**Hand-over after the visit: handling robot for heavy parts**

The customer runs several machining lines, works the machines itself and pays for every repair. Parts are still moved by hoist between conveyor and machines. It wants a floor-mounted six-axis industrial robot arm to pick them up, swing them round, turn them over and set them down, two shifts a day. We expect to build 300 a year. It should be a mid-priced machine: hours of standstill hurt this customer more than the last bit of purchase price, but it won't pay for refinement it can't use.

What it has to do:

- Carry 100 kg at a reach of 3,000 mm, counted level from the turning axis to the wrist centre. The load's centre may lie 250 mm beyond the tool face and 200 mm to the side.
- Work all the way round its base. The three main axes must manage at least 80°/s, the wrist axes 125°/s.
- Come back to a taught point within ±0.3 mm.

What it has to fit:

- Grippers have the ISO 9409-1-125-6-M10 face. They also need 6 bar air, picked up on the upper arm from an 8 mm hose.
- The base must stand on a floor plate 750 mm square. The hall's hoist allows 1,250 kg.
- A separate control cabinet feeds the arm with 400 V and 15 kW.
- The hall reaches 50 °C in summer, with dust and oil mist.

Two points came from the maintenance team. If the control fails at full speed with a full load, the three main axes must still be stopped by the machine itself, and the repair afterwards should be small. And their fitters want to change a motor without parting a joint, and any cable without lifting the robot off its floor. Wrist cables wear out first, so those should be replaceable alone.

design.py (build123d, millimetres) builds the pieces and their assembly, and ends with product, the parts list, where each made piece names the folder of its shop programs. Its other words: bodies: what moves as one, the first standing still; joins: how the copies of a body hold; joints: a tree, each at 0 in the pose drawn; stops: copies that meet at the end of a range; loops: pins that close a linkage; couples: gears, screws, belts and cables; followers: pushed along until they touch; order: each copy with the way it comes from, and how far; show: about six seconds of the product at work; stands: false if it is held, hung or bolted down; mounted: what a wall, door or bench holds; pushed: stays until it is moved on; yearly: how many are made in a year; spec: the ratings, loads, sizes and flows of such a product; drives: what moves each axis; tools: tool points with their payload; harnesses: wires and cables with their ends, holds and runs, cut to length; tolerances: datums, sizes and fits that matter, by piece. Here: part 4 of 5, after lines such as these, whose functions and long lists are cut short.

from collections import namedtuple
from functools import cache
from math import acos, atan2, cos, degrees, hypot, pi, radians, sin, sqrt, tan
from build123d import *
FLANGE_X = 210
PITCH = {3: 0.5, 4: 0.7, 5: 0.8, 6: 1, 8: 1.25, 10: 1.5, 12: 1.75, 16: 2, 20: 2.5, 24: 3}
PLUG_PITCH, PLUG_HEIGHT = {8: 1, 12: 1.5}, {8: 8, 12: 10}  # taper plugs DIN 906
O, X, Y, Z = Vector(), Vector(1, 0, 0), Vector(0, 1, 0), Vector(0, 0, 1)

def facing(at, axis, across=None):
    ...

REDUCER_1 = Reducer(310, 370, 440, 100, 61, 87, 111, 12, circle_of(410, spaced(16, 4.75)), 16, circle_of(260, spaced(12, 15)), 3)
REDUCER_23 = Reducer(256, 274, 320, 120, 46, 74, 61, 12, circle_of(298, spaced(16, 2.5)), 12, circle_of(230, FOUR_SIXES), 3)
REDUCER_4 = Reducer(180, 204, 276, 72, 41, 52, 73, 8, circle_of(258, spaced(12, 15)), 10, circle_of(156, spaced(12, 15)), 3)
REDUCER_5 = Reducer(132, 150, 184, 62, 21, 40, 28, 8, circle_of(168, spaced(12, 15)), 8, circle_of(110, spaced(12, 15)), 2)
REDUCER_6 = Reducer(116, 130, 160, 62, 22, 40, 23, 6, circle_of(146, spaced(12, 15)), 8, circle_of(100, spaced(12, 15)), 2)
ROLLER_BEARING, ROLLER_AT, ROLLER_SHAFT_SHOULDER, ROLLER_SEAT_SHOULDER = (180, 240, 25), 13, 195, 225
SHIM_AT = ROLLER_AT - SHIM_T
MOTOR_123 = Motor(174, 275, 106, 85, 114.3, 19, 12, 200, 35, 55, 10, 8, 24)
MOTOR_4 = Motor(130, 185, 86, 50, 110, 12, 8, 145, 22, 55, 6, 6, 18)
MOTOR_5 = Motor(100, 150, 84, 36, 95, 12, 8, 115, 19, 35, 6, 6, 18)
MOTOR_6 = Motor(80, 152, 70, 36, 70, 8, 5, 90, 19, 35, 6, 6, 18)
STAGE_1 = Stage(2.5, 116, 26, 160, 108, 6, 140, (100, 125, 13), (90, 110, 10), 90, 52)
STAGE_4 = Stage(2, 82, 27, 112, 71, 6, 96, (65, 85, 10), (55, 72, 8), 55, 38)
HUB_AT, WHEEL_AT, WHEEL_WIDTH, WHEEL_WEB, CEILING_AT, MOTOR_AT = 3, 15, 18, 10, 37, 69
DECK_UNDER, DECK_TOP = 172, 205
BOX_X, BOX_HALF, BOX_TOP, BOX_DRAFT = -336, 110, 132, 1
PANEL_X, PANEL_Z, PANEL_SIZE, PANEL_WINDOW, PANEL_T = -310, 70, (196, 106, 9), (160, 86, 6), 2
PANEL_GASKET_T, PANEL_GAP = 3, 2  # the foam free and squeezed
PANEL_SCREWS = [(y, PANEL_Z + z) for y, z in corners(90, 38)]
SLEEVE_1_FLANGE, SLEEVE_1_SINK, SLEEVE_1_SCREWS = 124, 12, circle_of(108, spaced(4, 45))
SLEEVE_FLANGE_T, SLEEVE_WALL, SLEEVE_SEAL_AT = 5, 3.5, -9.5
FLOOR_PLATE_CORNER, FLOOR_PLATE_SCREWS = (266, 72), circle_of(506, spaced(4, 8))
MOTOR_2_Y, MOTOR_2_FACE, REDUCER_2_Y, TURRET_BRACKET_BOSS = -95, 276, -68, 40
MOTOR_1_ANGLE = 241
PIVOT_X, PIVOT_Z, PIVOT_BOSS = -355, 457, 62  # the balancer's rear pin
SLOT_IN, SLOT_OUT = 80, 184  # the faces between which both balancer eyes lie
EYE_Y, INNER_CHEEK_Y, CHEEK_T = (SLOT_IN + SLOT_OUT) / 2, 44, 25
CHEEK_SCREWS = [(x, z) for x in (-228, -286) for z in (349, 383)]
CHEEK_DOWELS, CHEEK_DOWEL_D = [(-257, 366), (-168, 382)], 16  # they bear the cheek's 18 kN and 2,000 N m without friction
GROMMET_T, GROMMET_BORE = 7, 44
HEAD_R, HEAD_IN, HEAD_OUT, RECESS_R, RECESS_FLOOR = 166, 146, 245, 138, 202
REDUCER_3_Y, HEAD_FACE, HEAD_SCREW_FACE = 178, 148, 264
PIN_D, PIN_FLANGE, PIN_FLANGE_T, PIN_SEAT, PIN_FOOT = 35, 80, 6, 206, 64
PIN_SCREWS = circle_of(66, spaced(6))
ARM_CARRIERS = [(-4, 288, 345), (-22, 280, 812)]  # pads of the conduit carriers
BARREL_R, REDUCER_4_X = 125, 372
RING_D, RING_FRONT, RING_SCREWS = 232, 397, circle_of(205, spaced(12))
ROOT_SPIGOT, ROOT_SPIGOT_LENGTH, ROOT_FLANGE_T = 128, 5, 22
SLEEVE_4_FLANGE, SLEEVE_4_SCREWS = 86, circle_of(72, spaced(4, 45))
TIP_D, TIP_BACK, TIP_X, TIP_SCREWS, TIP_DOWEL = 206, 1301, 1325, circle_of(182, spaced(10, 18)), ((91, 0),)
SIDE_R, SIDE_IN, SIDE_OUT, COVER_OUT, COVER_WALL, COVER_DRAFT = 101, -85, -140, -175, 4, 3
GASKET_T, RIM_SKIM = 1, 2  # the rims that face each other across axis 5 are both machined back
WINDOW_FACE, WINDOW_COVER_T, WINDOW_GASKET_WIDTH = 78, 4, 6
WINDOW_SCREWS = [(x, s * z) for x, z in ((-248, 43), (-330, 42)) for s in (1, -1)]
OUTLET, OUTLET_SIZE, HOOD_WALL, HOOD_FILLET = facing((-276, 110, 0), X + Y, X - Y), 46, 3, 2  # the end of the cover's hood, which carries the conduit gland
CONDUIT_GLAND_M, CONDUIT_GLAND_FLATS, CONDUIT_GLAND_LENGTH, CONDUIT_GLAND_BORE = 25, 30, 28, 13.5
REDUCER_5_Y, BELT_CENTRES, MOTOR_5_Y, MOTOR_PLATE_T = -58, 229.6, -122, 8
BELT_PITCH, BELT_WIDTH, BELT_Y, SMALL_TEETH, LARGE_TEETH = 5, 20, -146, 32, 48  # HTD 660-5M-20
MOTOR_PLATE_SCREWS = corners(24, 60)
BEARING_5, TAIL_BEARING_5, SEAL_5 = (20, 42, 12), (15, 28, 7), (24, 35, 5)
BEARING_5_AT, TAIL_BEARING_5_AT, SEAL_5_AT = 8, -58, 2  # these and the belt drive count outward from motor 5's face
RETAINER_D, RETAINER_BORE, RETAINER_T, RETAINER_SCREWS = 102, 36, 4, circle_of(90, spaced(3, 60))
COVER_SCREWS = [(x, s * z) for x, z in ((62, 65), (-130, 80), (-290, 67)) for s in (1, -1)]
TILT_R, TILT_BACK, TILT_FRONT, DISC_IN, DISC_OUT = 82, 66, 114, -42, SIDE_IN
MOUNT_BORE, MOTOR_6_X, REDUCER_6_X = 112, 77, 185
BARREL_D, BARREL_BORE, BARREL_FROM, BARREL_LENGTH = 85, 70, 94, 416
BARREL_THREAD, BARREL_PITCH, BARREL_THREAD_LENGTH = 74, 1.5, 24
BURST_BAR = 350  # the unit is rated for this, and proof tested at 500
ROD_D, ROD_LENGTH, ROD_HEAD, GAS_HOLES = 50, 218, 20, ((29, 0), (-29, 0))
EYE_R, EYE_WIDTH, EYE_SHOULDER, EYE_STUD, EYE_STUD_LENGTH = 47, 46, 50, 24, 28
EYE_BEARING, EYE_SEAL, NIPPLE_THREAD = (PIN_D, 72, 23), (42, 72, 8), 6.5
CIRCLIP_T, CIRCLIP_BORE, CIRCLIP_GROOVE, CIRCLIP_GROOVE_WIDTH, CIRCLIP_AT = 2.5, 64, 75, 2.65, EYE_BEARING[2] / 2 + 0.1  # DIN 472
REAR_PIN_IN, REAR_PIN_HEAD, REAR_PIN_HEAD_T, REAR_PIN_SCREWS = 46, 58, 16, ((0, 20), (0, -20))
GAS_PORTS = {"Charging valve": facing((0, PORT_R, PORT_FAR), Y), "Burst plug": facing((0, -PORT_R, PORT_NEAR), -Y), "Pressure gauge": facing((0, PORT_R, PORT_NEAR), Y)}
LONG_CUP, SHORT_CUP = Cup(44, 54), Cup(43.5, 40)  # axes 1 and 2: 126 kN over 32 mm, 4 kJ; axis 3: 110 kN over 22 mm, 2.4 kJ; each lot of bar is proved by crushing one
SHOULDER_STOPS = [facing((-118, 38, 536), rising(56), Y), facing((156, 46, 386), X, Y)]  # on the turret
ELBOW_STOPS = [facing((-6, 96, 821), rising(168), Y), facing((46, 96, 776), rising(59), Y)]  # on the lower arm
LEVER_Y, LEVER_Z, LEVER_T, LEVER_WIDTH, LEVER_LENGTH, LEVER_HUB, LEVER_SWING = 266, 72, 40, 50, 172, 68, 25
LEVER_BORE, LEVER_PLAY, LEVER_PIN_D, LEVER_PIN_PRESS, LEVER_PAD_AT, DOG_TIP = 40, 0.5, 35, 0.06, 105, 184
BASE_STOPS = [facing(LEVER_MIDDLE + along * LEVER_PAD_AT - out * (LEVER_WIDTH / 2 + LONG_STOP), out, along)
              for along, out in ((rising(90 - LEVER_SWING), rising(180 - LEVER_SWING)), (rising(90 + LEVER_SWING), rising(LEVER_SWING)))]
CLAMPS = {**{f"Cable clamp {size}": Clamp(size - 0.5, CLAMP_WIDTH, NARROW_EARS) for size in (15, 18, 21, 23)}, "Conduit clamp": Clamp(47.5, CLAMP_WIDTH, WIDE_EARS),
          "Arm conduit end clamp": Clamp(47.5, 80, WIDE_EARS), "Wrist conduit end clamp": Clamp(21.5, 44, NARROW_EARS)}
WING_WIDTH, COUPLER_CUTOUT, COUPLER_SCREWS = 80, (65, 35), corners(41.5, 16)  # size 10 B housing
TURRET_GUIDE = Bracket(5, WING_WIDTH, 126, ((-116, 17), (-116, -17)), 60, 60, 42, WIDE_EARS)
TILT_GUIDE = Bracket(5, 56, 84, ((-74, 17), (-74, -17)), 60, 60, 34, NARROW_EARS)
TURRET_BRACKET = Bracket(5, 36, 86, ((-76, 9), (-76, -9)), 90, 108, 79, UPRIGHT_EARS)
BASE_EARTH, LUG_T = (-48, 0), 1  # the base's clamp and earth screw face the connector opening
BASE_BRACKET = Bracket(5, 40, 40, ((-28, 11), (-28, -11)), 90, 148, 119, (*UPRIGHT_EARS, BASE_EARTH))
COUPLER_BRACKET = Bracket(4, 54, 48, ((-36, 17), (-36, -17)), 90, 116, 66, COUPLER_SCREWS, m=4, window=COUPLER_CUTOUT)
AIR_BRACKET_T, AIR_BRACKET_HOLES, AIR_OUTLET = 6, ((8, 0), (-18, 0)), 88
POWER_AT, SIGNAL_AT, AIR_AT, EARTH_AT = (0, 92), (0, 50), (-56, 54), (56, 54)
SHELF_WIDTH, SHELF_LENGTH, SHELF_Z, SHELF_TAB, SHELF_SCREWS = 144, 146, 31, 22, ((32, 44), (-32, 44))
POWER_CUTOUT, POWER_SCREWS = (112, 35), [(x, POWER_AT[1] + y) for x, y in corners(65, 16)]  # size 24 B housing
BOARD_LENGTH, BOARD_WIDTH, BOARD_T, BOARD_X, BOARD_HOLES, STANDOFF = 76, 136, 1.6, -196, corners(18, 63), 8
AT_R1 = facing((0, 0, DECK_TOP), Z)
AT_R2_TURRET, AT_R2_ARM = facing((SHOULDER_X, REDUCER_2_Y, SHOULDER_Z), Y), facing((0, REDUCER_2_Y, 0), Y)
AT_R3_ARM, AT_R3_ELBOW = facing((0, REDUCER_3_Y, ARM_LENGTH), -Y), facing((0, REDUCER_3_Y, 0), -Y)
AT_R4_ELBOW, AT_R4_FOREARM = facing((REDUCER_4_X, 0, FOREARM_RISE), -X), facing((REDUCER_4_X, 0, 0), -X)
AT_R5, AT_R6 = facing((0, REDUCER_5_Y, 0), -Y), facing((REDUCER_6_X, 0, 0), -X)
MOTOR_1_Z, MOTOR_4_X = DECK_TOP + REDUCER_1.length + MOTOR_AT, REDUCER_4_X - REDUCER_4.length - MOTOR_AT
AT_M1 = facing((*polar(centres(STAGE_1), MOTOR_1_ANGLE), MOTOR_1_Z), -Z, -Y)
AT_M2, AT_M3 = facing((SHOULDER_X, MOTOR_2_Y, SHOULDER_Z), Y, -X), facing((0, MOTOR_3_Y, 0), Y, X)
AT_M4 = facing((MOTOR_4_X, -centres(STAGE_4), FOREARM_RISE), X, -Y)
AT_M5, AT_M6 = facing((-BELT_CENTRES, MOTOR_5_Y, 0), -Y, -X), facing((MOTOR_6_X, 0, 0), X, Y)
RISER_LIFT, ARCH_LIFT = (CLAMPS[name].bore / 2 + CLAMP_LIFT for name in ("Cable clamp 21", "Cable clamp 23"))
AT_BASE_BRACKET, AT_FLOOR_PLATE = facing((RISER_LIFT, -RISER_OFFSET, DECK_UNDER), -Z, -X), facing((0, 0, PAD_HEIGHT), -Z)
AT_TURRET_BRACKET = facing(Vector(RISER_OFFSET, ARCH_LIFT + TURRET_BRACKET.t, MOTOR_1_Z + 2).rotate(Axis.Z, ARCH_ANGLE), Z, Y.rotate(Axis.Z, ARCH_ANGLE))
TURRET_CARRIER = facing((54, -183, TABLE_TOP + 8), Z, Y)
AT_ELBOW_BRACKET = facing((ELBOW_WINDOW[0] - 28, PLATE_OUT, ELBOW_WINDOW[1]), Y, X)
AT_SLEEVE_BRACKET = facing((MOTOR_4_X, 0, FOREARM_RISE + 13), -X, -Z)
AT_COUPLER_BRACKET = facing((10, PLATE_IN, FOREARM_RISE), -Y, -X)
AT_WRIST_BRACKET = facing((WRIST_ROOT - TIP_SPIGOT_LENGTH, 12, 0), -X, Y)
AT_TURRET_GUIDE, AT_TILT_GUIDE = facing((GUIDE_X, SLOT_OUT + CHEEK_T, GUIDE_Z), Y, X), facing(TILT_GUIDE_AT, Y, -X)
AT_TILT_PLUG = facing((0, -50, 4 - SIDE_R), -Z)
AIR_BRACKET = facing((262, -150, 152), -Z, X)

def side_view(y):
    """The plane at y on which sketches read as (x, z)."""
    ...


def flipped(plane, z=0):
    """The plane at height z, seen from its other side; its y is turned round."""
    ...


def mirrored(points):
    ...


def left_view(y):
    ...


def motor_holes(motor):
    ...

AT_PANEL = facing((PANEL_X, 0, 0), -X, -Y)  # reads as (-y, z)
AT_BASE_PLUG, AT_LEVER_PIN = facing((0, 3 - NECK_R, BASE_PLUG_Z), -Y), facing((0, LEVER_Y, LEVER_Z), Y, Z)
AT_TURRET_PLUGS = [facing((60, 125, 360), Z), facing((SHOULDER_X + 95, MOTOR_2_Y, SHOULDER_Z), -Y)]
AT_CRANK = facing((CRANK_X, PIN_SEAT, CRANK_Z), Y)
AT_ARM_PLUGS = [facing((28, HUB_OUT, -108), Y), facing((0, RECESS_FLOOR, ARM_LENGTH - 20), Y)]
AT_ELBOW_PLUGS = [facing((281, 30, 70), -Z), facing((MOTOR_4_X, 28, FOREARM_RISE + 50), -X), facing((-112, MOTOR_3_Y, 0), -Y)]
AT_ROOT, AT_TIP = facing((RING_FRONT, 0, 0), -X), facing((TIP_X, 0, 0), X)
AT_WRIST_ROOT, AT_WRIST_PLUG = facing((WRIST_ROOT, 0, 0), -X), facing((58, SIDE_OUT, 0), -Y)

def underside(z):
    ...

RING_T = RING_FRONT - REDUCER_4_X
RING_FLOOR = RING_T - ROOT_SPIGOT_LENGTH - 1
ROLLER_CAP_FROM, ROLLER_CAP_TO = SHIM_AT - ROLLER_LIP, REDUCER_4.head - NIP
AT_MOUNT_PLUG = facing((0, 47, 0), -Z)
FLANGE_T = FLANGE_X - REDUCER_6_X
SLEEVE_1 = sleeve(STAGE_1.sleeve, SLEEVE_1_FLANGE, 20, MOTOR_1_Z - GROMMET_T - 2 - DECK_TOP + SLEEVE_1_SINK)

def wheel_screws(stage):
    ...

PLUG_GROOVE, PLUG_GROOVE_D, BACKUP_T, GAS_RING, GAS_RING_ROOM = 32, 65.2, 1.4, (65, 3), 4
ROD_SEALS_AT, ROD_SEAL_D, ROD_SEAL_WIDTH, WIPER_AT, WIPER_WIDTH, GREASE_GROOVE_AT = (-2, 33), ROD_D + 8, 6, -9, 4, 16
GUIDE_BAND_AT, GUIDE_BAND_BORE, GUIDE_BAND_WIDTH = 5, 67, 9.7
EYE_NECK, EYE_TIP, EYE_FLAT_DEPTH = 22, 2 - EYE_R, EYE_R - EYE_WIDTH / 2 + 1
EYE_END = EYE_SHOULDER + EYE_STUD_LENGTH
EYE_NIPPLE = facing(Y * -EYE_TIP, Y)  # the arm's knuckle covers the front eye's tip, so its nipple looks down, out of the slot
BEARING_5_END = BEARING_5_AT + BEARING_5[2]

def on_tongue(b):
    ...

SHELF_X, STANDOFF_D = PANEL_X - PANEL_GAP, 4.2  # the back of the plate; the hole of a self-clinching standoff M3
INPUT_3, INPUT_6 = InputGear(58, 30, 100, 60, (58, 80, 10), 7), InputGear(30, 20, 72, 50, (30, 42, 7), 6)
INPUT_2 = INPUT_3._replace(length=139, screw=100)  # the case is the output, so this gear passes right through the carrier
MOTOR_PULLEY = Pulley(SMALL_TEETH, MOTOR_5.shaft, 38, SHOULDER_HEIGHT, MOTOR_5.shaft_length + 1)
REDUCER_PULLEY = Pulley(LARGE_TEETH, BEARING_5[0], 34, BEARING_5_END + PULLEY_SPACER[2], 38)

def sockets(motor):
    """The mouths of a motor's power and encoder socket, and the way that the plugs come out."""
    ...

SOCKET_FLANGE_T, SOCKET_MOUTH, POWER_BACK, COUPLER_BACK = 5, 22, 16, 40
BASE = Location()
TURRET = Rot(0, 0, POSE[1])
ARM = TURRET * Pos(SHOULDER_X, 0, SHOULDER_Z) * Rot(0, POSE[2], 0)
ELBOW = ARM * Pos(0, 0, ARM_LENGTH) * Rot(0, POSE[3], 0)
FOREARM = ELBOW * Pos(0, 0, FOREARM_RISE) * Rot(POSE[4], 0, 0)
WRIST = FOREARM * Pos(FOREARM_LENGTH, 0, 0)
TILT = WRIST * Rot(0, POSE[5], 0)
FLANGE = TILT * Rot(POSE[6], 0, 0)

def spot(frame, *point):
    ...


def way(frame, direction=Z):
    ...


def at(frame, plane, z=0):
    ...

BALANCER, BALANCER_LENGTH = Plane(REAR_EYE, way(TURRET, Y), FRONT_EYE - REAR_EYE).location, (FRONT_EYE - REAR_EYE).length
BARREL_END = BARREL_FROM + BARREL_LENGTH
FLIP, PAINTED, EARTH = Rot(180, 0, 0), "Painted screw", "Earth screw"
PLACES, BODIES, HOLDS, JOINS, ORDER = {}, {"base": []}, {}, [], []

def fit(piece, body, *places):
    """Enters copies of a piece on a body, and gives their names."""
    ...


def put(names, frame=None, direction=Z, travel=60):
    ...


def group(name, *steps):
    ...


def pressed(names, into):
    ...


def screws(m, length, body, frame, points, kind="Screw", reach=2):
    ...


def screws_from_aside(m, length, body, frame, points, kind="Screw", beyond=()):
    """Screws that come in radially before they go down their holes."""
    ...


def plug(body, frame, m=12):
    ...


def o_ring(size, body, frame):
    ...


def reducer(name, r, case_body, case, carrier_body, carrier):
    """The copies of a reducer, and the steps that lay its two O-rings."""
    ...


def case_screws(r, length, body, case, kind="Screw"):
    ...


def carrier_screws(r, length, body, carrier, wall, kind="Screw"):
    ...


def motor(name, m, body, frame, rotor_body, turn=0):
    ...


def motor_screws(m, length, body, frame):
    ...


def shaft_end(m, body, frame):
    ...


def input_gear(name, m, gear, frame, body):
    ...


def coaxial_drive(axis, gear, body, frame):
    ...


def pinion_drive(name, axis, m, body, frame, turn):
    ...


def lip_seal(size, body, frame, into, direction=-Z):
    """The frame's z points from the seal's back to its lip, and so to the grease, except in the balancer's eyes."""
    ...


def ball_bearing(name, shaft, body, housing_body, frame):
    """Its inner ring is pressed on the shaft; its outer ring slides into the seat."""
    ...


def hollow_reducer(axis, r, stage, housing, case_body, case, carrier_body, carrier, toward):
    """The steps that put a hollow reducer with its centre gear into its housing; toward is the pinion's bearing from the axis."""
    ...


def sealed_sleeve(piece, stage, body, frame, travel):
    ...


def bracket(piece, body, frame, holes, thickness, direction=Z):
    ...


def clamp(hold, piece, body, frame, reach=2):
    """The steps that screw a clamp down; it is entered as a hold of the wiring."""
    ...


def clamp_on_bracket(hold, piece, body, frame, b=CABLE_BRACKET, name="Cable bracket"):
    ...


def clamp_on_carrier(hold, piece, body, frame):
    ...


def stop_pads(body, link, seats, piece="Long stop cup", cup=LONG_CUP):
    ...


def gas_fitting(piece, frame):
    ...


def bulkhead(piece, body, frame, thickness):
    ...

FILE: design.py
def eye_bearing(eye, body, pin_body, frame, nipple):
    """The steps that fill a balancer eye. Its seals open outward, to let old grease out and no dirt in, and carry the spacers until the pin goes through."""
    half, sides = EYE_BEARING[2] / 2, [at(frame, facing(O, side)) for side in (X, -X)]
    rings = fit("Eye bearing inner ring", pin_body, sides[0] * Pos(Z * -half)) + fit("Eye bearing outer ring", body, sides[0] * Pos(Z * -half))
    return [put(rings, frame, X), {"put": fit("Circlip", body, *[side * Pos(Z * CIRCLIP_AT) for side in sides]), "in_place": "opened"},
            *[lip_seal(EYE_SEAL, body, side * Pos(Z * (EYE_WIDTH / 2 - EYE_SEAL[2])), eye, Z) for side in sides],
            *[put(fit("Balancer spacer", pin_body, side * Pos(Z * half)), side) for side in sides], put(fit("Grease nipple", body, at(frame, nipple)), at(frame, nipple), Z, 20)]


def gas_seal(frame):
    return [{"put": fit("Back-up ring", "balancer", frame * Pos(Z * PLUG_GROOVE)), "in_place": "opened"}, o_ring(GAS_RING, "balancer", frame * Pos(Z * (PLUG_GROOVE + BACKUP_T + GAS_RING_ROOM / 2)))]


def then(*steps):
    ORDER.extend(steps)


# base and turret, on an open stand
SLEEVE_1_AT, LEVER_PIVOT = Pos(0, 0, DECK_TOP - SLEEVE_1_SINK), at(BASE, AT_LEVER_PIN)
RISER_FOOT, ARCH_FOOT = at(BASE, AT_BASE_BRACKET), at(TURRET, AT_TURRET_BRACKET)
M1, M2, M3, M4, M5, M6 = at(TURRET, AT_M1), at(TURRET, AT_M2), at(ELBOW, AT_M3), at(ELBOW, AT_M4), at(WRIST, AT_M5), at(TILT, AT_M6)

then(put(fit("Base", "base", BASE)), sealed_sleeve("Base sleeve", STAGE_1, "base", SLEEVE_1_AT, 80), screws(5, 12, "base", SLEEVE_1_AT * Pos(Z * SLEEVE_FLANGE_T), SLEEVE_1_SCREWS),
     put(pressed(fit("Cable bush", "base", SLEEVE_1_AT * Pos(Z * SLEEVE_1.outside[0][1])), "Base sleeve-1"), BASE, -Z), plug("base", at(BASE, AT_BASE_PLUG)), *stop_pads("base", BASE, BASE_STOPS),
     put(fit("Stop lever", "stop lever", LEVER_PIVOT * Pos(Z * LEVER_PLAY) * Rot(0, 0, LEVER_SWING)), BASE, Y), put(pressed(fit("Lever pin", "base", LEVER_PIVOT), "Base-1"), BASE, Y, 100))
then(put(group("turret", put(fit("Turret", "turret", TURRET)), *hollow_reducer(1, REDUCER_1, STAGE_1, "Turret-1", "turret", at(TURRET, AT_R1), "base", at(BASE, AT_R1), MOTOR_1_ANGLE),
               case_screws(REDUCER_1, 45, "turret", at(TURRET, AT_R1)), put(pressed(fit("Cable grommet", "turret", TURRET * Pos(Z * (MOTOR_1_Z - GROMMET_T))), "Turret-1"), BASE, Z, 20),
               lip_seal(INPUT_2.seal, "turret", M2 * Pos(Z * INPUT_2.seal_at), "Turret-1"), *[plug("turret", at(TURRET, plane)) for plane in AT_TURRET_PLUGS],
               *stop_pads("turret", TURRET, SHOULDER_STOPS), *bracket("Turret cable bracket", "turret", ARCH_FOOT, TURRET_BRACKET.holes, TURRET_BRACKET.t, -X),
               *clamp("turret", "Cable clamp 23", "turret", at(ARCH_FOOT, flipped(on_tongue(TURRET_BRACKET), -TURRET_BRACKET.t)) * Rot(0, 0, 90)),
               *clamp_on_carrier("table", "Cable clamp 15", "turret", at(TURRET, TURRET_CARRIER))), BASE, Z, 200),
     carrier_screws(REDUCER_1, 60, "base", at(BASE, AT_R1), DECK_TOP - DECK_UNDER), *bracket("Base cable bracket", "base", RISER_FOOT, BASE_BRACKET.holes, BASE_BRACKET.t))
then(put(pinion_drive("Main", 1, MOTOR_123, "turret", M1, 90 - MOTOR_1_ANGLE), M1, -Z, 420), motor_screws(MOTOR_123, 35, "turret", M1))

# lower arm
R2, R2_RINGS = reducer("Main", REDUCER_23, "lower arm", at(ARM, AT_R2_ARM), "turret", at(TURRET, AT_R2_TURRET))
then(put(group("lower arm", put(fit("Lower arm", "lower arm", ARM)), put(group("reducer 2", put(R2), *R2_RINGS), ARM, -Y, 80), case_screws(REDUCER_23, 45, "lower arm", at(ARM, AT_R2_ARM)),
               *[plug("lower arm", at(ARM, plane)) for plane in AT_ARM_PLUGS], *stop_pads("lower arm", ARM, ELBOW_STOPS, "Short stop cup", SHORT_CUP),
               *[step for hold, p in zip(("arm low", "arm high"), ARM_CARRIERS) for step in clamp_on_carrier(hold, "Conduit clamp", "lower arm", at(ARM, facing(p, Y, Z)))]), ARM, Y, 300),
     carrier_screws(REDUCER_23, 45, "turret", at(TURRET, AT_R2_TURRET), REDUCER_2_Y - MOTOR_2_Y))
then(put(coaxial_drive(2, INPUT_2, "turret", M2), M2, -Z, 170), motor_screws(MOTOR_123, 35, "turret", M2))

ROD_AT, CHEEK_AT = BALANCER * Pos(Z * (BALANCER_LENGTH - EYE_SHOULDER - ROD_LENGTH)), at(TURRET, side_view(SLOT_OUT + CHEEK_T))
REAR_PIN_AT, GLAND_AT = at(TURRET, facing((PIVOT_X, SLOT_OUT, PIVOT_Z), Y)), BALANCER * Pos(Z * BARREL_END) * FLIP
CAP_AT, FRONT_EYE_AT = BALANCER * Pos(Z * BARREL_FROM), BALANCER * Pos(Z * BALANCER_LENGTH) * FLIP
BALANCER_UNIT = group("balancer", put(fit("Balancer barrel", "balancer", BALANCER * Pos(Z * BARREL_FROM))),
                      put(group("rod", put(fit("Balancer rod", "balancer rod", ROD_AT)), {"put": fit("Guide band", "balancer rod", ROD_AT * Pos(Z * (GUIDE_BAND_AT + 0.1))), "in_place": "wound"}), BALANCER, Z, 120),
                      put(group("gland", put(fit("Balancer gland", "balancer", GLAND_AT)), *gas_seal(GLAND_AT),
                                {"put": fit("Rod seal", "balancer", *[GLAND_AT * Pos(Z * z) for z in ROD_SEALS_AT]) + fit("Rod wiper", "balancer", GLAND_AT * Pos(Z * WIPER_AT)), "in_place": "opened"}), BALANCER, Z, 180),
                      # a pin spanner holds the rod by its gas ways, through the open barrel
                      put(group("front eye", put(fit("Balancer eye", "balancer rod", FRONT_EYE_AT)), *eye_bearing("Balancer eye-1", "balancer rod", "lower arm", FRONT_EYE_AT, EYE_NIPPLE)), BALANCER),
                      put(group("cap", put(fit("Balancer cap", "balancer", CAP_AT)), *gas_seal(CAP_AT), *eye_bearing("Balancer cap-1", "balancer", "turret", BALANCER, underside(EYE_TIP)),
                                *[step for piece, port in GAS_PORTS.items() for step in gas_fitting(piece, at(CAP_AT, port))]), BALANCER, -Z))
then(put(BALANCER_UNIT, BALANCER, -Z, 700), put(fit("Front pin", "lower arm", at(ARM, AT_CRANK)), ARM, Y, 180), screws(6, 16, "lower arm", at(ARM, AT_CRANK, PIN_FLANGE_T), PIN_SCREWS),
     put(pressed(fit("Cheek dowel", "turret", *[at(TURRET, facing((x, SLOT_OUT - 17, z), Y)) for x, z in CHEEK_DOWELS]), "Turret-1"), TURRET, Y))
then(put(group("cheek", put(fit("Balancer cheek", "turret", CHEEK_AT)), put(fit("Rear pin", "turret", REAR_PIN_AT), TURRET, -Y),
               screws(6, 16, "turret", REAR_PIN_AT * Pos(Z * CHEEK_T), REAR_PIN_SCREWS)), TURRET, Y, 160),
     screws(16, 30, "turret", at(TURRET, left_view(SLOT_OUT + CHEEK_T - 16)), mirrored(CHEEK_SCREWS), PAINTED),
     *clamp_on_bracket("guide", "Conduit clamp", "turret", at(TURRET, AT_TURRET_GUIDE), TURRET_GUIDE, "Turret conduit guide"))

# elbow
R3, R3_RINGS = reducer("Main", REDUCER_23, "elbow", at(ELBOW, AT_R3_ELBOW), "lower arm", at(ARM, AT_R3_ARM))
AIR_OUT, R4 = at(ELBOW, AIR_BRACKET, AIR_BRACKET_T) * Pos(AIR_OUTLET, 0), at(ELBOW, AT_R4_ELBOW)
COUPLER_FOOT = at(ELBOW, AT_COUPLER_BRACKET)
COUPLER = at(COUPLER_FOOT, flipped(on_tongue(COUPLER_BRACKET), -COUPLER_BRACKET.t))
COUPLER_UNIT = group("coupler", put(fit("Coupler bracket", "elbow", COUPLER_FOOT)), put(fit("Wrist socket", "elbow", COUPLER), COUPLER), screws(4, 10, "elbow", COUPLER * Pos(Z * SOCKET_FLANGE_T), COUPLER_SCREWS))
then(put(group("elbow", put(fit("Elbow housing", "elbow", ELBOW)), put(group("reducer 3", put(R3), *R3_RINGS), ELBOW, Y, 100), case_screws(REDUCER_23, 45, "elbow", at(ELBOW, AT_R3_ELBOW)),
               lip_seal(INPUT_3.seal, "elbow", M3 * Pos(Z * INPUT_3.seal_at), "Elbow housing-1"), *[plug("elbow", at(ELBOW, plane)) for plane in AT_ELBOW_PLUGS],
               *hollow_reducer(4, REDUCER_4, STAGE_4, "Elbow housing-1", "elbow", R4, "forearm", at(FOREARM, AT_R4_FOREARM), 180),
               put(fit("Roller bearing inner ring", "forearm", at(FOREARM, AT_R4_FOREARM, ROLLER_AT)) + fit("Roller bearing outer ring", "elbow", R4 * Pos(Z * ROLLER_AT)), R4, -Z),
               put(fit("Outer ring shim", "elbow", R4 * Pos(Z * SHIM_AT)), R4, -Z), put(fit("Bearing cap", "elbow", R4), R4, -Z),
               screws(REDUCER_4.case_m, 60, "elbow", R4 * Pos(Z * ROLLER_CAP_FROM) * FLIP, REDUCER_4.case_holes, PAINTED),
               *clamp_on_bracket("elbow", "Arm conduit end clamp", "elbow", at(ELBOW, AT_ELBOW_BRACKET)), *clamp_on_bracket("sleeve", "Cable clamp 18", "elbow", at(ELBOW, AT_SLEEVE_BRACKET)),
               put(COUPLER_UNIT, COUPLER_FOOT, Z, 10), screws(6, 12, "elbow", COUPLER_FOOT * Pos(Z * COUPLER_BRACKET.t), COUPLER_BRACKET.holes),
               *bracket("Air bracket", "elbow", at(ELBOW, AIR_BRACKET), AIR_BRACKET_HOLES, AIR_BRACKET_T), *bulkhead("Air fitting", "elbow", AIR_OUT, AIR_BRACKET_T)), ARM, -Y, 250),
     carrier_screws(REDUCER_23, 45, "lower arm", at(ARM, AT_R3_ARM), RECESS_FLOOR - REDUCER_3_Y, PAINTED))
then(put(coaxial_drive(3, INPUT_3, "elbow", M3), M3, -Z, 130), motor_screws(MOTOR_123, 35, "elbow", M3))
then(put(pinion_drive("Axis 4", 4, MOTOR_4, "elbow", M4, 180), M4, -Z, 100), motor_screws(MOTOR_4, 25, "elbow", M4))

# forearm
RING_AT = at(FOREARM, facing((REDUCER_4_X, 0, 0), X))
then(put(fit("Inner ring shim", "forearm", at(FOREARM, AT_R4_FOREARM, SHIM_AT)), RING_AT), put(fit("Forearm ring", "forearm", RING_AT), RING_AT),
     carrier_screws(REDUCER_4, 30, "forearm", at(FOREARM, AT_R4_FOREARM), RING_T - 11),
     sealed_sleeve("Forearm sleeve", STAGE_4, "forearm", RING_AT * Pos(Z * RING_FLOOR), 170), screws(5, 12, "forearm", RING_AT * Pos(Z * (RING_FLOOR + SLEEVE_FLANGE_T)), SLEEVE_4_SCREWS),
     put(fit("Forearm", "forearm", FOREARM), RING_AT), *screws_from_aside(10, 40, "forearm", RING_AT * Pos(Z * (RING_T + ROOT_FLANGE_T)), RING_SCREWS, PAINTED),
     put(pressed(fit("Wrist dowel", "forearm", at(FOREARM, AT_TIP, -12) * Pos(*TIP_DOWEL[0])), "Forearm-1"), RING_AT))

# wrist
INPUT_5, COVER = at(WRIST, side_view(MOTOR_5_Y)), WRIST * Pos(0, -0.8 * GASKET_T, 0)
RETAINER, OUTLET_AT = at(WRIST, side_view(SIDE_OUT), RETAINER_T), at(WRIST, OUTLET)
OUTLET_UNIT = group("outlet", put(fit("Window cover", "forearm", WRIST)), *bulkhead("Conduit gland", "forearm", OUTLET_AT, HOOD_WALL))
HOLDS["outlet"] = {"by": "Conduit gland-1", "at": spot(OUTLET_AT, 0, 0, CONDUIT_GLAND_LENGTH / 2), "along": way(OUTLET_AT)}
R5, R5_RINGS = reducer("Axis 5", REDUCER_5, "forearm", at(WRIST, AT_R5), "tilt", at(TILT, AT_R5))
R6, R6_RINGS = reducer("Axis 6", REDUCER_6, "tilt", at(TILT, AT_R6), "flange", at(FLANGE, AT_R6))
MOTOR_5_UNIT = group("rotor 5", *motor("Axis 5", MOTOR_5, "forearm", M5, "rotor 5"), put(fit("Motor plate", "forearm", M5 * Pos(Z * MOTOR_PLATE_T) * FLIP), M5), motor_screws(MOTOR_5, 20, "forearm", M5),
                     put(fit("Motor pulley", "rotor 5", M5), M5), *shaft_end(6, "rotor 5", M5 * Pos(Z * MOTOR_PULLEY.web)))
WRIST_UNIT = group(
    "wrist", put(fit("Wrist housing", "forearm", WRIST)), put(group("reducer 5", put(R5 + fit("Axis 5 input shaft", "input 5", INPUT_5)), *R5_RINGS), WRIST, Y, 120), case_screws(REDUCER_5, 35, "forearm", at(WRIST, AT_R5)),
    lip_seal(SEAL_5, "forearm", INPUT_5 * Pos(Z * (SEAL_5_AT + SEAL_5[2])) * FLIP, "Wrist housing-1"),
    put(ball_bearing("Input bearing", "Axis 5 input shaft-1", "input 5", "forearm", INPUT_5 * Pos(Z * BEARING_5_AT)), INPUT_5),
    put(ball_bearing("Tail bearing", "Axis 5 input shaft-1", "input 5", "tilt", INPUT_5 * Pos(Z * TAIL_BEARING_5_AT)), INPUT_5, -Z),
    put(fit("Bearing retainer", "forearm", RETAINER * FLIP), RETAINER), screws(4, 10, "forearm", RETAINER, RETAINER_SCREWS), put(fit("Pulley spacer", "input 5", INPUT_5 * Pos(Z * BEARING_5_END)), INPUT_5),
    put(fit("Pulley key", "input 5", INPUT_5), INPUT_5, X, 10), put(fit("Reducer pulley", "input 5", INPUT_5), INPUT_5), *shaft_end(6, "input 5", INPUT_5 * Pos(Z * REDUCER_PULLEY.web)),
    put(MOTOR_5_UNIT, M5, Z, 220), screws(6, 20, "forearm", M5 * Pos(Z * MOTOR_PLATE_T), MOTOR_PLATE_SCREWS), plug("forearm", at(WRIST, AT_WRIST_PLUG)),
    {"put": fit("Belt", "forearm", at(WRIST, side_view(BELT_Y))), "in_place": "wound"},  # it is endless: hooked over the small pulley and slid onto the large one
    put(fit("Cover gasket", "forearm", at(WRIST, side_view(SIDE_OUT))), WRIST, -Y), put(fit("Belt cover", "forearm", COVER), WRIST, -Y),
    screws(5, 20, "forearm", at(COVER, side_view(SIDE_OUT - 10)), COVER_SCREWS), *clamp_on_bracket("wrist", "Cable clamp 18", "forearm", at(WRIST, AT_WRIST_BRACKET)),
    # on iron the carrier screws keep 28 kN each, and so grip 2,770 N m against the peak of 1,800
    put(fit("Tilt housing", "tilt", TILT), TILT, Y), carrier_screws(REDUCER_5, 20, "tilt", at(TILT, AT_R5), DISC_IN - 8 - REDUCER_5_Y), plug("tilt", at(TILT, AT_TILT_PLUG)),
    put(group("mount", put(fit("Motor mount", "tilt", M6)), lip_seal(INPUT_6.seal, "tilt", M6 * Pos(Z * INPUT_6.seal_at), "Motor mount-1"), plug("tilt", at(M6, AT_MOUNT_PLUG), 8)), TILT, X),
    # in service motor 6 comes straight out with its input gear, with axis 5 at 90 degrees
    {"put": group("rotor 6", *motor("Axis 6", MOTOR_6, "tilt", M6, "rotor 6")), "path": [[v * (MOTOR_6.shaft_length + MOTOR_6_X - TILT_BACK + 0.5) for v in way(M6, -Z)], [v * 180 for v in way(M6, X)]]},
    *screws_from_aside(MOTOR_6.m, 20, "tilt", M6 * Pos(Z * -MOTOR_6.flange) * FLIP, motor_holes(MOTOR_6), beyond=X * 180), *input_gear("Axis 6", MOTOR_6, INPUT_6, M6, "rotor 6"),
    put(group("reducer 6", put(R6), *R6_RINGS), TILT, X), case_screws(REDUCER_6, 60, "tilt", at(TILT, AT_R6), PAINTED),
    put(fit("Tool flange", "flange", at(FLANGE, facing((REDUCER_6_X, 0, 0), X, Z))), TILT, X), carrier_screws(REDUCER_6, 25, "flange", at(FLANGE, AT_R6), FLANGE_T - 13),
    plug("flange", at(FLANGE, facing((FLANGE_X - 8, 0, 0), X)), 8),
    *clamp_on_bracket("tilt", "Wrist conduit end clamp", "tilt", at(TILT, AT_TILT_GUIDE), TILT_GUIDE, "Tilt conduit guide"),
    put(fit("Window gasket", "forearm", at(WRIST, left_view(WINDOW_FACE))), WRIST, Y, 20), put(OUTLET_UNIT, WRIST, Y, 20),
    screws(4, 12, "forearm", at(WRIST, left_view(WINDOW_FACE + WINDOW_COVER_T)), WINDOW_SCREWS))
then(put(WRIST_UNIT, WRIST, X, 100), *screws_from_aside(10, 45, "forearm", at(FOREARM, facing((TIP_BACK, 0, 0), -X)), TIP_SCREWS, PAINTED))

# the arm harness is laid and clamped through the open foot; then come the connector plate and, last, the floor plate
PANEL, BOARD = at(BASE, AT_PANEL, PANEL_GAP + PANEL_T), Pos(BOARD_X, 0, SHELF_Z + STANDOFF)
EARTH_STUD, EARTH_NUT, BASE_LUG = PANEL * Pos(*EARTH_AT, -PANEL_T) * FLIP, 4.7, at(RISER_FOOT, on_tongue(BASE_BRACKET)) * Pos(*BASE_EARTH)
SHELF_UNIT = group("shelf", put(fit("Board shelf", "base", Pos(SHELF_X, 0, SHELF_Z))),
                   put(pressed(fit("Standoff", "base", *[BOARD * Pos(x, y, -STANDOFF) for x, y in BOARD_HOLES]), "Board shelf-1"), BASE, -Z, 20),
                   put(pressed(fit("Clinch nut M4", "base", *[PANEL * Pos(x, y, -2 * PANEL_T) * FLIP for x, y in SHELF_SCREWS]), "Board shelf-1"), PANEL, -Z, 20),
                   put(fit("Encoder board", "base", BOARD), BASE), screws(3, 6, "base", BOARD * Pos(Z * BOARD_T), BOARD_HOLES))
then(*clamp("base", "Cable clamp 21", "base", at(RISER_FOOT, on_tongue(BASE_BRACKET)) * Rot(0, 0, 90), RISER_LIFT - BOX_X),
     screws(5, 10, "base", BASE_LUG * Pos(Z * LUG_T), [(0, 0)], EARTH), put(fit("Connector gasket", "base", at(BASE, AT_PANEL)), PANEL),
     put(group("connector plate", put(fit("Connector plate", "base", at(BASE, AT_PANEL, PANEL_GAP))),
               put(pressed(fit("Clinch nut M4", "base", *[PANEL * Pos(x, y, -PANEL_T) * FLIP for x, y in POWER_SCREWS]), "Connector plate-1"), PANEL, -Z, 20),
               put(SHELF_UNIT, PANEL, -Z, 20), screws(4, 10, "base", PANEL, SHELF_SCREWS),
               put(fit("Power socket", "base", PANEL * Pos(*POWER_AT)), PANEL), screws(4, 10, "base", PANEL * Pos(Z * SOCKET_FLANGE_T), POWER_SCREWS),
               *bulkhead("Signal socket", "base", PANEL * Pos(*SIGNAL_AT), PANEL_T), *bulkhead("Air fitting", "base", PANEL * Pos(*AIR_AT), PANEL_T),
               screws(5, 16, "base", PANEL, [EARTH_AT], EARTH), *[put(fit("Earth nut", "base", EARTH_STUD * Pos(Z * z)), PANEL, -Z, 20) for z in (0, EARTH_NUT + LUG_T)]), PANEL, Z, 190),
     screws(5, 12, "base", PANEL, PANEL_SCREWS),
     put(fit("Floor plate", "base", at(BASE, AT_FLOOR_PLATE)), BASE, -Z, 20), screws(5, 8, "base", at(BASE, AT_FLOOR_PLATE, PANEL_T), FLOOR_PLATE_SCREWS))

# ================================================================ wiring
# Rails, all from the cabinet, whose stop circuit cuts the drives and drops the brakes:
#   400 V from six servo drives: power socket, single cores in sleeves and conduit to motors 1 to 4 and the coupler, screened cables from there to motors 5 and 6;
#   18 A on axes 1 to 3, 5.5 A on 4, 4.5 A on 5, 3.5 A on 6,
#   and up to three times that for a second or two; holding the load at full stretch takes 14 A on axes 2 and 3; each drive trips when its motor is overloaded
#   earth: from the power socket to each motor's frame, to the connector plate and to the base
#   24 V from six brake outputs: power socket, a pair beside each motor's cores; 1.4 A on axes 1 to 3, 0.8 A on 4 to 6
#   5 V, 0.5 A and six RS-485 pairs: signal socket, encoder board, one screened cable to each encoder
#   3.6 V from the board's two cells: in the encoder cables, keeps the turn counts while the cabinet is off
#   screens: those of the wrist's motor cables are clamped all round in the metal plugs and sockets; those of the encoder cables have a drain wire,
#   which the board earths through its standoffs and passes on to the signal socket
MOTORS = {1: ("Main motor frame-1", MOTOR_123, M1, 18), 2: ("Main motor frame-2", MOTOR_123, M2, 18), 3: ("Main motor frame-3", MOTOR_123, M3, 18),
          4: ("Axis 4 motor frame-1", MOTOR_4, M4, 5.5), 5: ("Axis 5 motor frame-1", MOTOR_5, M5, 4.5), 6: ("Axis 6 motor frame-1", MOTOR_6, M6, 3.5)}
ARM_CONDUIT, WRIST_CONDUIT = "white conduit 36", "white conduit 16"


def motor_ends(n):
    copy, m, frame, _ = MOTORS[n]
    plugs = ("M23 6", "M17 8") if m is MOTOR_123 else ("M17 6", "M12 8")
    return {f"{kind}{n}": {"on": copy, "by": by, "at": spot(frame, mouth), "out": way(frame, out)} for kind, by, (mouth, out) in zip("me", plugs, sockets(m))}


def motor_lines(n, start, end):
    """A motor's power and encoder cores between two of three places: the base, the coupler on the elbow, and the motor."""
    _, m, _, amps = MOTORS[n]
    size, brake = (4, 1.4) if m is MOTOR_123 else (1, 0.8) if m is MOTOR_4 else (0.75, 0.8)
    power = [*[(f"{phase}{n}", f"{size} mm2 {colour}", amps) for phase, colour in zip("UVW", ("brown", "black", "grey"))], ("PE", f"{size} mm2 green-yellow", 0),
             (f"BRAKE{n}P", "0.75 mm2 red", brake), (f"BRAKE{n}N", "0.75 mm2 blue", brake)]
    signal = [("+5V", "red", 0.08), ("GND", "black", 0.08), (f"D{n}P", "blue", 0.02), (f"D{n}N", "white", 0.02), ("VBAT", "orange", 0.001), ("GND", "grey", 0.001), ("SCREEN", "green", 0)]
    # at each place the end of the power cores and that of the encoder's, with their first pins
    pins = {"base": (("power", 6 * n - 5), (f"b{n}", 1)), "coupler": (("coupler", 6 * n - 29), ("coupler", 7 * n - 22)), "motor": ((f"m{n}", 1), (f"e{n}", 1))}
    return [{"from": a, "to": b, "cores": [[net, str(i + k), str(j + k), *rest] for k, (net, *rest) in enumerate(cores)]} for cores, (a, i), (b, j) in zip((power, signal), pins[start], pins[end])]


def single_cores(line):
    return [[net, f"{line['from']}.{i}", f"{line['to']}.{j}", f"{core} PTFE flex 600 V", amps] for net, i, j, core, amps in line["cores"]]


def run(start, length, end, frame=None, *points, cover=None):
    via = [start, length, *[spot(frame, *p) for p in points], end]
    return {"via": via, "cover": cover} if cover else via


DATA_LINES, ARM_AXES, WRIST_AXES, WRIST_ON = [f"D{n}{sign}" for n in MOTORS for sign in "NP"], (1, 2, 3, 4), (5, 6), "Painted screw M10x45-10"
ARM_LINES = [motor_lines(n, "base", "motor" if n in ARM_AXES else "coupler") for n in MOTORS]
ARM_ENCODER_CABLE = {"kind": "7x0.14 screened twisted-pair PTFE torsion robot cable", "d": 4.4}
WRIST_CABLES = {"kind": "6x0.75 screened torsion robot cable 600 V", "d": 8}, {"kind": "7x0.25 screened twisted-pair torsion robot cable", "d": 6}
HARNESSES = [
    {"name": "Arm", "after": WRIST_ON,
     "ends": {"power": {"on": "Connector plate-1", "drawn": "Power socket-1", "by": "heavy-duty 41", "amps": 40, "at": spot(PANEL, *POWER_AT, -POWER_BACK), "out": way(PANEL, -Z)},
              "coupler": {"on": "Coupler bracket-1", "drawn": "Wrist socket-1", "by": "heavy-duty 26", "amps": 10, "at": spot(COUPLER, 0, 0, -COUPLER_BACK), "out": way(COUPLER, -Z), "fitted_in_place": True},
              "air in": {"on": "Air fitting-2", "by": "fitting", "at": spot(PANEL, *AIR_AT, -14), "out": way(PANEL, -Z)},
              "plate earth": {"on": "Earth screw M5x16-1", "by": "ring M5", "at": spot(EARTH_STUD, 0, 0, EARTH_NUT), "out": way(BASE, Y), "row": way(EARTH_STUD)},
              "base earth": {"on": "Earth screw M5x10-1", "by": "ring M5", "at": spot(BASE_LUG, O), "out": way(BASE, -Y), "row": way(BASE_LUG)},
              "air out": {"on": "Air fitting-1", "by": "fitting", "at": spot(AIR_OUT, 0, 0, 20), "out": way(AIR_OUT)},
              **{f"b{n}": {"board": "Encoder board-1", "ref": f"J{n}", "keyed": "housing colour and numbered sleeve"} for n in MOTORS}, **{name: end for n in ARM_AXES for name, end in motor_ends(n).items()}},
     "holds": {"base": {**HOLDS["base"], "after": HOLDS["base"]["by"]}, **{name: HOLDS[name] for name in ("turret", "table", "guide", "arm low", "arm high", "elbow")}},
     "runs": [  # the runs from the connector plate have slack for it to be drawn out with the board, to change the cells
              run("power", 595, "base", BASE, (-225, 15, 90), (-170, 70, 84), (-105, 50, 78), (-100, -60, 66), (-70, -150, 58), (-12, -140, 53), cover="ties"),
              *[run(f"b{n}", 465, "base", BASE, (-118, 90 - 19 * n, 38), (-80, 100 - 8 * n, 28), (-42, 60 - 5 * n, 26), (-70, -50, 34), (-60, -128, 46), (-12, -126, 53)) for n in MOTORS],
              run("power", 110, "plate earth"), run("base", 110, "base earth"),
              # Over axis 1 the cores lie loose and greased, and are clamped untwisted with the axis at 0. Its 182 degrees each way are 370 a metre, or 453 on the 402 mm rise alone;
              # the encoder cables bear 456, the power cores 1,100. With the connector plate off, the bundle is unclamped through the opening and drawn up through the sleeve.
              ["base", 490, *[spot(BASE, 0, 0, z) for z in (120, 250, 370)], "turret"],
              # the air hose is stiffer; it is left out of the base's clamp, and twists over its whole way from the inlet
              run("air in", 810, "turret", BASE, (-215, 70, 72), (-120, 110, 70), (-25, 85, 90), (0, 20, 180), (0, 16, 370)),
              run("turret", 410, "table", TURRET, (-118, 22, 450), (-125, -22, 432), (-85, -51, 415), (0, -54, 408), (45, -110, 400), cover="white spiral"),
              run("table", 345, "m1", TURRET, (78, -262, 450), (88, -272, 560), cover="sleeve"), run("table", 430, "e1", TURRET, (90, -255, 450), (100, -270, 620)),
              run("table", 235, "m2", cover="sleeve"), run("table", 310, "e2"),
              run("turret", 315, "guide", TURRET, (-135, 58, 440), (-128, 118, 398), cover="white spiral"),
              run("guide", 720, "arm low", TURRET, (110, 345, 470), (105, 345, 640), cover=ARM_CONDUIT), run("arm low", 480, "arm high", cover=ARM_CONDUIT),
              run("arm high", 990, "elbow", ELBOW, (-55, 360, -5), (-25, 405, 220), (100, 315, 275), cover=ARM_CONDUIT),
              run("elbow", 595, "m3", ELBOW, (130, -5, 190), (125, -110, 142), cover="sleeve"), run("elbow", 585, "e3", ELBOW, (145, -5, 190), (135, -200, 135)),
              run("elbow", 450, "m4", ELBOW, (115, -20, 295), (85, -130, 345), cover="sleeve"), run("elbow", 460, "e4", ELBOW, (100, -20, 295), (40, -140, 330)),
              run("elbow", 530, "air out", ELBOW, (155, 0, 185), (215, -105, 105), (305, -148, 80)),
              run("elbow", 520, "coupler", ELBOW, (118, 45, 215), (95, 10, 150), (0, 0, 118), (-80, 5, 165), cover="braid")],
     "wires": [*[core for power, _ in ARM_LINES for core in single_cores(power)],
               ["PE", "power.37", "plate earth.1", "4 mm2 green-yellow"], ["PE", "power.38", "base earth.1", "4 mm2 green-yellow"]],  # all earths share the socket's PE terminals
     "cables": [*[{**ARM_ENCODER_CABLE, **encoder} for _, encoder in ARM_LINES], {"kind": "PU hose 8x5", "d": 8, "from": "air in", "to": "air out"}]},
    # it is threaded through the conduit gland before motor 6's plugs go on, and is clamped and plugged on the bench; its tail is drawn through the forearm as the wrist goes on, and then gets its hood
    {"name": "Wrist", "after": "Window gasket-1",
     "ends": {"coupler": {"on": "Wrist socket-1", "by": "heavy-duty 26", "amps": 10, "at": spot(COUPLER, 0, 0, SOCKET_MOUTH), "out": way(COUPLER), "row": way(COUPLER, X),
                          "after": WRIST_ON, "fitted_in_place": True},
              **motor_ends(5), **{name: {**end, "fitted_in_place": True} for name, end in motor_ends(6).items()}},
     "holds": {"sleeve": {**HOLDS["sleeve"], "after": WRIST_ON}, "wrist": HOLDS["wrist"], "outlet": {**HOLDS["outlet"], "after": "@outlet"}, "tilt": HOLDS["tilt"]},
     "runs": [run("coupler", 108, "sleeve", cover="braid"), run("sleeve", 1093, "wrist", cover="braid"), run("wrist", 108, "m5"), run("wrist", 122, "e5"),
              run("wrist", 210, "outlet", WRIST, (-375, 27, 0), (-325, 61, 0)), run("outlet", 480, "tilt", WRIST, (-200, 220, 5), (-115, 280, 25), cover=WRIST_CONDUIT),
              run("tilt", 280, "m6", TILT, (18, 72, -40), (-18, 66, -112)), run("tilt", 245, "e6", TILT, (8, 82, -40), (-55, 78, -100))],
     "cables": [{**cable, **line} for n in WRIST_AXES for cable, line in zip(WRIST_CABLES, motor_lines(n, "coupler", "motor"))]},

    {"name": "Signal lead", "after": "Signal socket nut-1",
     "ends": {"board": {"board": "Encoder board-1", "ref": "J7"},
              "socket": {"on": "Connector plate-1", "drawn": "Signal socket-1", "by": "M23 17", "at": spot(PANEL, *SIGNAL_AT, -14), "out": way(PANEL, -Z)}},
     "runs": [run("socket", 68, "board", cover="twisted")],
     "wires": [*[[net, f"socket.{k}", f"board.{k}", "AWG24 " + {"V": "red", "D": "black", "P": "blue", "N": "white"}[net[-1]], 0.02 if net in DATA_LINES else 0.5]
                 for k, net in enumerate([*DATA_LINES[:6], "+5V", "GND", *DATA_LINES[6:]], 1)], ["SCREEN", "socket.15", "board.15", "AWG24 green"]]}]

# ================================================================ parts list
YELLOW, BLACK = "#eab308 paint", "black paint"
IRON, CAST_ALUMINIUM, PIN_STEEL, ALLOY_STEEL = "ductile iron", "aluminium A356", "case-hardening steel 16MnCr5", "alloy steel 42CrMo4"


def thread(male, d, start, end, pitch=None, x=0, y=0):
    return {"male": male, "d": d, "pitch": pitch or PITCH[d], "from": [x, y, start], "to": [x, y, end]}


def made(name, material, finish, *threads):
    return {name: {"folder": name.lower().replace(" ", "_"), "material": material, "finish": finish, **({"threads": list(threads)} if threads else {})}}


def bought(name, sold_as, finish, material, grams, *threads):
    return {name: {"bought": sold_as, "finish": finish, "material": material, "grams": round(grams), **({"threads": list(threads)} if threads else {})}}


def motor_pieces(name, m, rating, brake, kg):
    sold_as = f"AC servo motor 400 V {rating}, threefold peak torque, to 4000 rpm, with 24 V brake {brake} N m and 17-bit multi-turn absolute encoder"
    return {**bought(f"{name} motor frame", sold_as, BLACK, "aluminium", 230 * kg), **bought(f"{name} motor stator", sold_as, "copper", "steel", 420 * kg),
            **bought(f"{name} motor rotor", sold_as, "steel", "steel", 240 * kg, thread(False, m.end_m, m.shaft_length, m.shaft_length - 18)),
            **bought(f"{name} motor brake", sold_as, "zinc steel", "steel", 100 * kg), **bought(f"{name} motor encoder", sold_as, "dark green plastic", "PC", 10 * kg)}


def reducer_pieces(name, r, sold_as, kg, finish="blackened steel"):
    case, bearing = {REDUCER_23: (250, 35), REDUCER_4: (250, 0)}.get(r, (360, 35))  # grams in each kilogram
    return {**bought(f"{name} reducer case", sold_as, finish, "steel", case * kg), **(bought(f"{name} reducer bearing", sold_as, "chrome", "steel", bearing * kg) if bearing else {}),
            **bought(f"{name} reducer carrier", sold_as, "steel", "steel", (1000 - case - 2 * bearing) * kg, *[thread(False, r.carrier_m, 0, 2 * r.carrier_m, None, x, y) for x, y in r.carrier_holes])}


def stage_pieces(axis, stage, sold_as, bearing, grams):
    bearing = "ball bearing {} {} x {} x {}".format(bearing, *stage.bearing)
    return {**made(f"Centre gear {axis}", ALLOY_STEEL, "steel"), **made(f"Pinion {axis}", ALLOY_STEEL, "steel"),
            **bought(f"Axis {axis} input hub", sold_as, "steel", "steel", 8 * grams, *[thread(False, stage.m, WHEEL_AT, HUB_AT, None, x, y) for x, y in wheel_screws(stage)]),
            **bought(f"Gear bearing {axis} inner ring", bearing, "chrome", "steel", 0.4 * grams), **bought(f"Gear bearing {axis} outer ring", bearing, "chrome", "steel", 0.6 * grams)}


# input turns for one turn of the axis; seen from the case, input and carrier turn the same way
RATIO = {1: -35.61, 2: -191.75, 3: -192.75, 4: 36.75, 5: 81, 6: 105}
RV_1, RV_23 = "hollow cycloidal reducer RV-320C class, 35.61:1, 3136 N m", "cycloidal reducer RV-500N class, 192.75:1, 4900 N m"
RV_4 = "hollow cycloidal reducer RV-100C class, gear set without main bearings, 36.75:1, 980 N m"
RV_5, RV_6 = "cycloidal reducer RV-80N class, 81:1, 784 N m", "cycloidal reducer RV-42N class, 105:1, 412 N m"
RB_4 = "crossed roller bearing RB 18025 UU, {} x {} x {}, preloaded, C 84 kN, C0 143 kN".format(*ROLLER_BEARING)
SPHERICAL = "spherical roller bearing 22207 E with grease groove, {} x {} x {}, C 86 kN, C0 85 kN".format(*EYE_BEARING)
PLUG_THREAD = thread(True, BARREL_THREAD, 4, 20, BARREL_PITCH)
PIECES = {
    **made("Base", IRON, YELLOW), **made("Turret", IRON, YELLOW), **made("Lower arm", IRON, YELLOW), **made("Elbow housing", IRON, YELLOW),
    **made("Forearm", IRON, YELLOW), **made("Wrist housing", CAST_ALUMINIUM, YELLOW), **made("Belt cover", CAST_ALUMINIUM, YELLOW), **made("Tilt housing", IRON, YELLOW),
    **made("Forearm ring", "steel C45", YELLOW), **made("Motor mount", "aluminium 6061-T6", YELLOW), **made("Tool flange", ALLOY_STEEL, "blackened steel"),
    **made("Base sleeve", "steel C45", "blackened steel"), **made("Forearm sleeve", "steel C45", "blackened steel"), **made("Balancer cheek", "structural steel S355", YELLOW),
    **made("Balancer barrel", "structural steel S355", BLACK, thread(False, BARREL_THREAD, 0, 20, BARREL_PITCH), thread(False, BARREL_THREAD, BARREL_LENGTH, BARREL_LENGTH - 20, BARREL_PITCH)),
    **made("Balancer cap", "steel C45", "blackened steel", PLUG_THREAD), **made("Balancer gland", "phosphor bronze", BLACK, PLUG_THREAD),
    **made("Balancer rod", ALLOY_STEEL, "chrome", thread(False, EYE_STUD, ROD_LENGTH, ROD_LENGTH - 33)), **made("Balancer eye", ALLOY_STEEL, "blackened steel", thread(True, EYE_STUD, EYE_SHOULDER + 6, EYE_END)),
    **made("Front pin", PIN_STEEL, "steel"), **made("Rear pin", PIN_STEEL, "steel"), **made("Balancer spacer", "steel C45", "blackened steel"),
    **made("Motor plate", "mild steel S235", "zinc steel"), **made("Connector plate", "steel DC01", BLACK), **made("Cable bracket", "mild steel S235", BLACK), **made("Conduit carrier", "steel DC01", BLACK),
    **made("Turret conduit guide", "mild steel S235", BLACK), **made("Tilt conduit guide", "mild steel S235", BLACK), **made("Air bracket", "structural steel S355", BLACK), **made("Encoder board", "FR4", "green"),
    **made("Cover gasket", "rubber NBR", "black rubber"), **made("Floor plate", "steel DC01", BLACK), **made("Bearing cap", "steel C45", YELLOW), **made("Bearing retainer", "mild steel S235", "zinc steel"),
    **made("Stop lever", "structural steel S355", BLACK), **made("Lever pin", ALLOY_STEEL, "blackened steel"), **made("Base cable bracket", "mild steel S235", "zinc steel"), **made("Coupler bracket", "mild steel S235", BLACK),
    **made("Board shelf", "galvanised steel DX51D", "zinc steel"), **made("Connector gasket", "foam", "black rubber"), **made("Window cover", "PA6-GF30", "black plastic"),
    **made("Window gasket", "foam", "black rubber"), **made("Turret cable bracket", "mild steel S235", BLACK),
    **made("Inner ring shim", "stainless spring steel 301", "steel"), **made("Outer ring shim", "stainless spring steel 301", "steel"),
    **made("Long stop cup", "mild steel S235", YELLOW), **made("Short stop cup", "mild steel S235", YELLOW), **made("Stop pad plate", "mild steel S235", YELLOW),
    **motor_pieces("Main", MOTOR_123, "9.5 kW 28.4 N m at 3200 rpm", 55, 29), **motor_pieces("Axis 4", MOTOR_4, "2.4 kW 7.7 N m at 3000 rpm", 12, 10),
    **motor_pieces("Axis 5", MOTOR_5, "1.9 kW 6 N m at 3000 rpm", 8, 6), **motor_pieces("Axis 6", MOTOR_6, "1.6 kW 4 N m at 3800 rpm", 5, 4.2),
    **reducer_pieces("Axis 1", REDUCER_1, RV_1, 78), **reducer_pieces("Main", REDUCER_23, RV_23, 55), **reducer_pieces("Axis 4", REDUCER_4, RV_4, 18.5, YELLOW),
    **reducer_pieces("Axis 5", REDUCER_5, RV_5, 9), **reducer_pieces("Axis 6", REDUCER_6, RV_6, 6.3, YELLOW),
    **stage_pieces(1, STAGE_1, RV_1, 6820, 310), **stage_pieces(4, STAGE_4, RV_4, 6813, 130),
    **bought("Axis 2 input gear", RV_23, "steel", "steel", 1150), **bought("Axis 3 input gear", RV_23, "steel", "steel", 950), **bought("Axis 6 input gear", RV_6, "steel", "steel", 190),
    **bought("Axis 5 input shaft", RV_5, "steel", "steel", 210, thread(False, 6, MOTOR_5.shaft_length, MOTOR_5.shaft_length - 18)),
    **bought("Pulley key", "parallel key DIN 6885 B 6 x 6 x 14", "steel", "steel", 4), **bought("Pulley spacer", "hardened support washer 20 x 26 x 2", "steel", "steel", 3),
    **bought("Motor pulley", "timing pulley HTD 32-5M-20", "aluminium", "aluminium", 130), **bought("Reducer pulley", "timing pulley HTD 48-5M-20", "blackened steel", "steel", 620),
    **bought("Belt", "toothed belt HTD 660-5M-20, 5 mm pitch", "black rubber", "rubber", 55),
    **{f"{name} {part} ring": {"bought": sold_as} for name, sold_as in (("Input bearing", "BEARING 6004"), ("Tail bearing", "BEARING 6902")) for part in ("inner", "outer")},
    **bought("Roller bearing inner ring", RB_4, "chrome", "steel", 1400), **bought("Roller bearing outer ring", RB_4, "chrome", "steel", 2040),
    **bought("Eye bearing inner ring", SPHERICAL, "chrome", "steel", 240), **bought("Eye bearing outer ring", SPHERICAL, "chrome", "steel", 200),
    "Circlip": {"bought": "circlip DIN 472 72 x 2.5", "finish": "blackened steel", "material": "spring steel", "grams": 18, "flexible": True},
    **bought("Grease nipple", "flush grease nipple DIN 3405 A M8x1", "zinc steel", "steel", 3, thread(True, 8, 0, -NIPPLE_THREAD, PLUG_PITCH[8])),
    "Back-up ring": {"bought": "back-up ring 65.2 x 70 x 1.4, glass-filled PTFE, scarf cut, 400 bar", "finish": "white plastic", "material": "PTFE", "grams": 2, "flexible": True},
    "Guide band": {"bought": "guide strip of bronze-filled PTFE 9.5 x 1.5, cut from the roll", "finish": "brown plastic", "material": "PTFE", "grams": 9, "flexible": True},
    **bought("Rod seal", "gas rod seal 50 x 58 x 6 with back-up ring, 400 bar", "black rubber", "polyurethane rubber", 5), **bought("Rod wiper", "rod wiper seal 50 x 58 x 4", "black rubber", "polyurethane rubber", 3),
    **bought("Charging valve", "nitrogen charging valve M8 with sealing cap, 400 bar", "zinc steel", "steel", 14, thread(True, 8, 0, -9)),
    **bought("Burst plug", f"burst plug M8, opens at {BURST_BAR} bar", "zinc steel", "steel", 12, thread(True, 8, 0, -9)),
    **bought("Pressure gauge", "pressure gauge 23 mm, M8, 0 to 400 bar", "chrome", "steel", 25, thread(True, 8, 0, -9)), **bought("Bonded seal", "bonded seal washer 8.7 x 14 x 1, steel and NBR", "zinc steel", "steel", 1),
    **bought("Stop pad", "buffer washer 8 x 43 x 3, polyurethane 92 Shore A", "#d9a21b plastic", "polyurethane rubber", 5),
    **{name: {"bought": f"two-piece pipe clamp with rubber lining, {c.bore} bore, {c.length} long", "finish": "white paint" if name == "Conduit clamp" else BLACK, "material": "aluminium"} for name, c in CLAMPS.items()},
    **bought("Cable grommet", "split brush grommet for a hole of 94", "black rubber", "rubber EPDM", 50),  # the bristles, in which the bundle turns freely, are not drawn
    **bought("Cable bush", "push-in cable protection bush for a tube of 83 bore", "black plastic", "PA6", 55),
    **bought("End washer M8", "washer 8.4 x 40 x 4", "zinc steel", "steel", 38), **bought("End washer M6", "washer 6.4 x 28 x 2", "zinc steel", "steel", 9),
    **bought("Power socket", "heavy-duty bulkhead socket size 24 B with screen clamps, modular, 500 V, 9 poles 40 A and 32 poles 10 A", "grey paint", "aluminium", 300),
    **bought("Wrist socket", "heavy-duty flanged socket size 10 B with closed back and screen clamps, modular, 500 V, 26 poles 10 A", "grey paint", "aluminium", 240),
    **bought("Signal socket", "M23 panel socket, 17 poles, thread M20x1.5", "nickel", "brass", 45, thread(True, 20, 0, -14, 1.5)),
    **bought("Signal socket nut", "lock nut M20x1.5", "nickel", "brass", 7, thread(False, 20, 0, 4, 1.5)),
    **bought("Conduit gland", "conduit gland M25x1.5 for conduit 16, with face seal and a strain relief insert for cables of 8 and 6, IP68", "black plastic", "PA6", 22, thread(True, CONDUIT_GLAND_M, 0, -10, 1.5)),
    **bought("Conduit gland nut", "lock nut M25x1.5", "nickel", "brass", 10, thread(False, CONDUIT_GLAND_M, 0, 4, 1.5)),
    **bought("Air fitting", "push-in bulkhead fitting for 8 mm hose, M14x1", "nickel", "brass", 30, thread(True, 14, 0, -14, 1)),
    **bought("Air fitting nut", "lock nut M14x1", "nickel", "brass", 4, thread(False, 14, 0, 4, 1)),
    # plugs are set with thread sealant; cap screws are class 12.9
    **{f"Grease plug M{m}": {"bought": f"taper screw plug DIN 906 M{m}x{pitch}", "finish": "blackened steel", "material": "steel", "threads": [thread(True, m, 0, -PLUG_HEIGHT[m], pitch)]}
       for m, pitch in PLUG_PITCH.items()},
    "Wrist dowel": {"bought": "ISO2338 10x24"}, "Cheek dowel": {"bought": "ISO2338 16x40"},
    "Clinch nut M4": {"bought": "CLINCH M4"}, "Clinch nut M5": {"bought": "CLINCH M5"}, "Standoff": {"bought": "STANDOFF M3x8"}, "Earth nut": {"bought": "ISO4032 M5"},
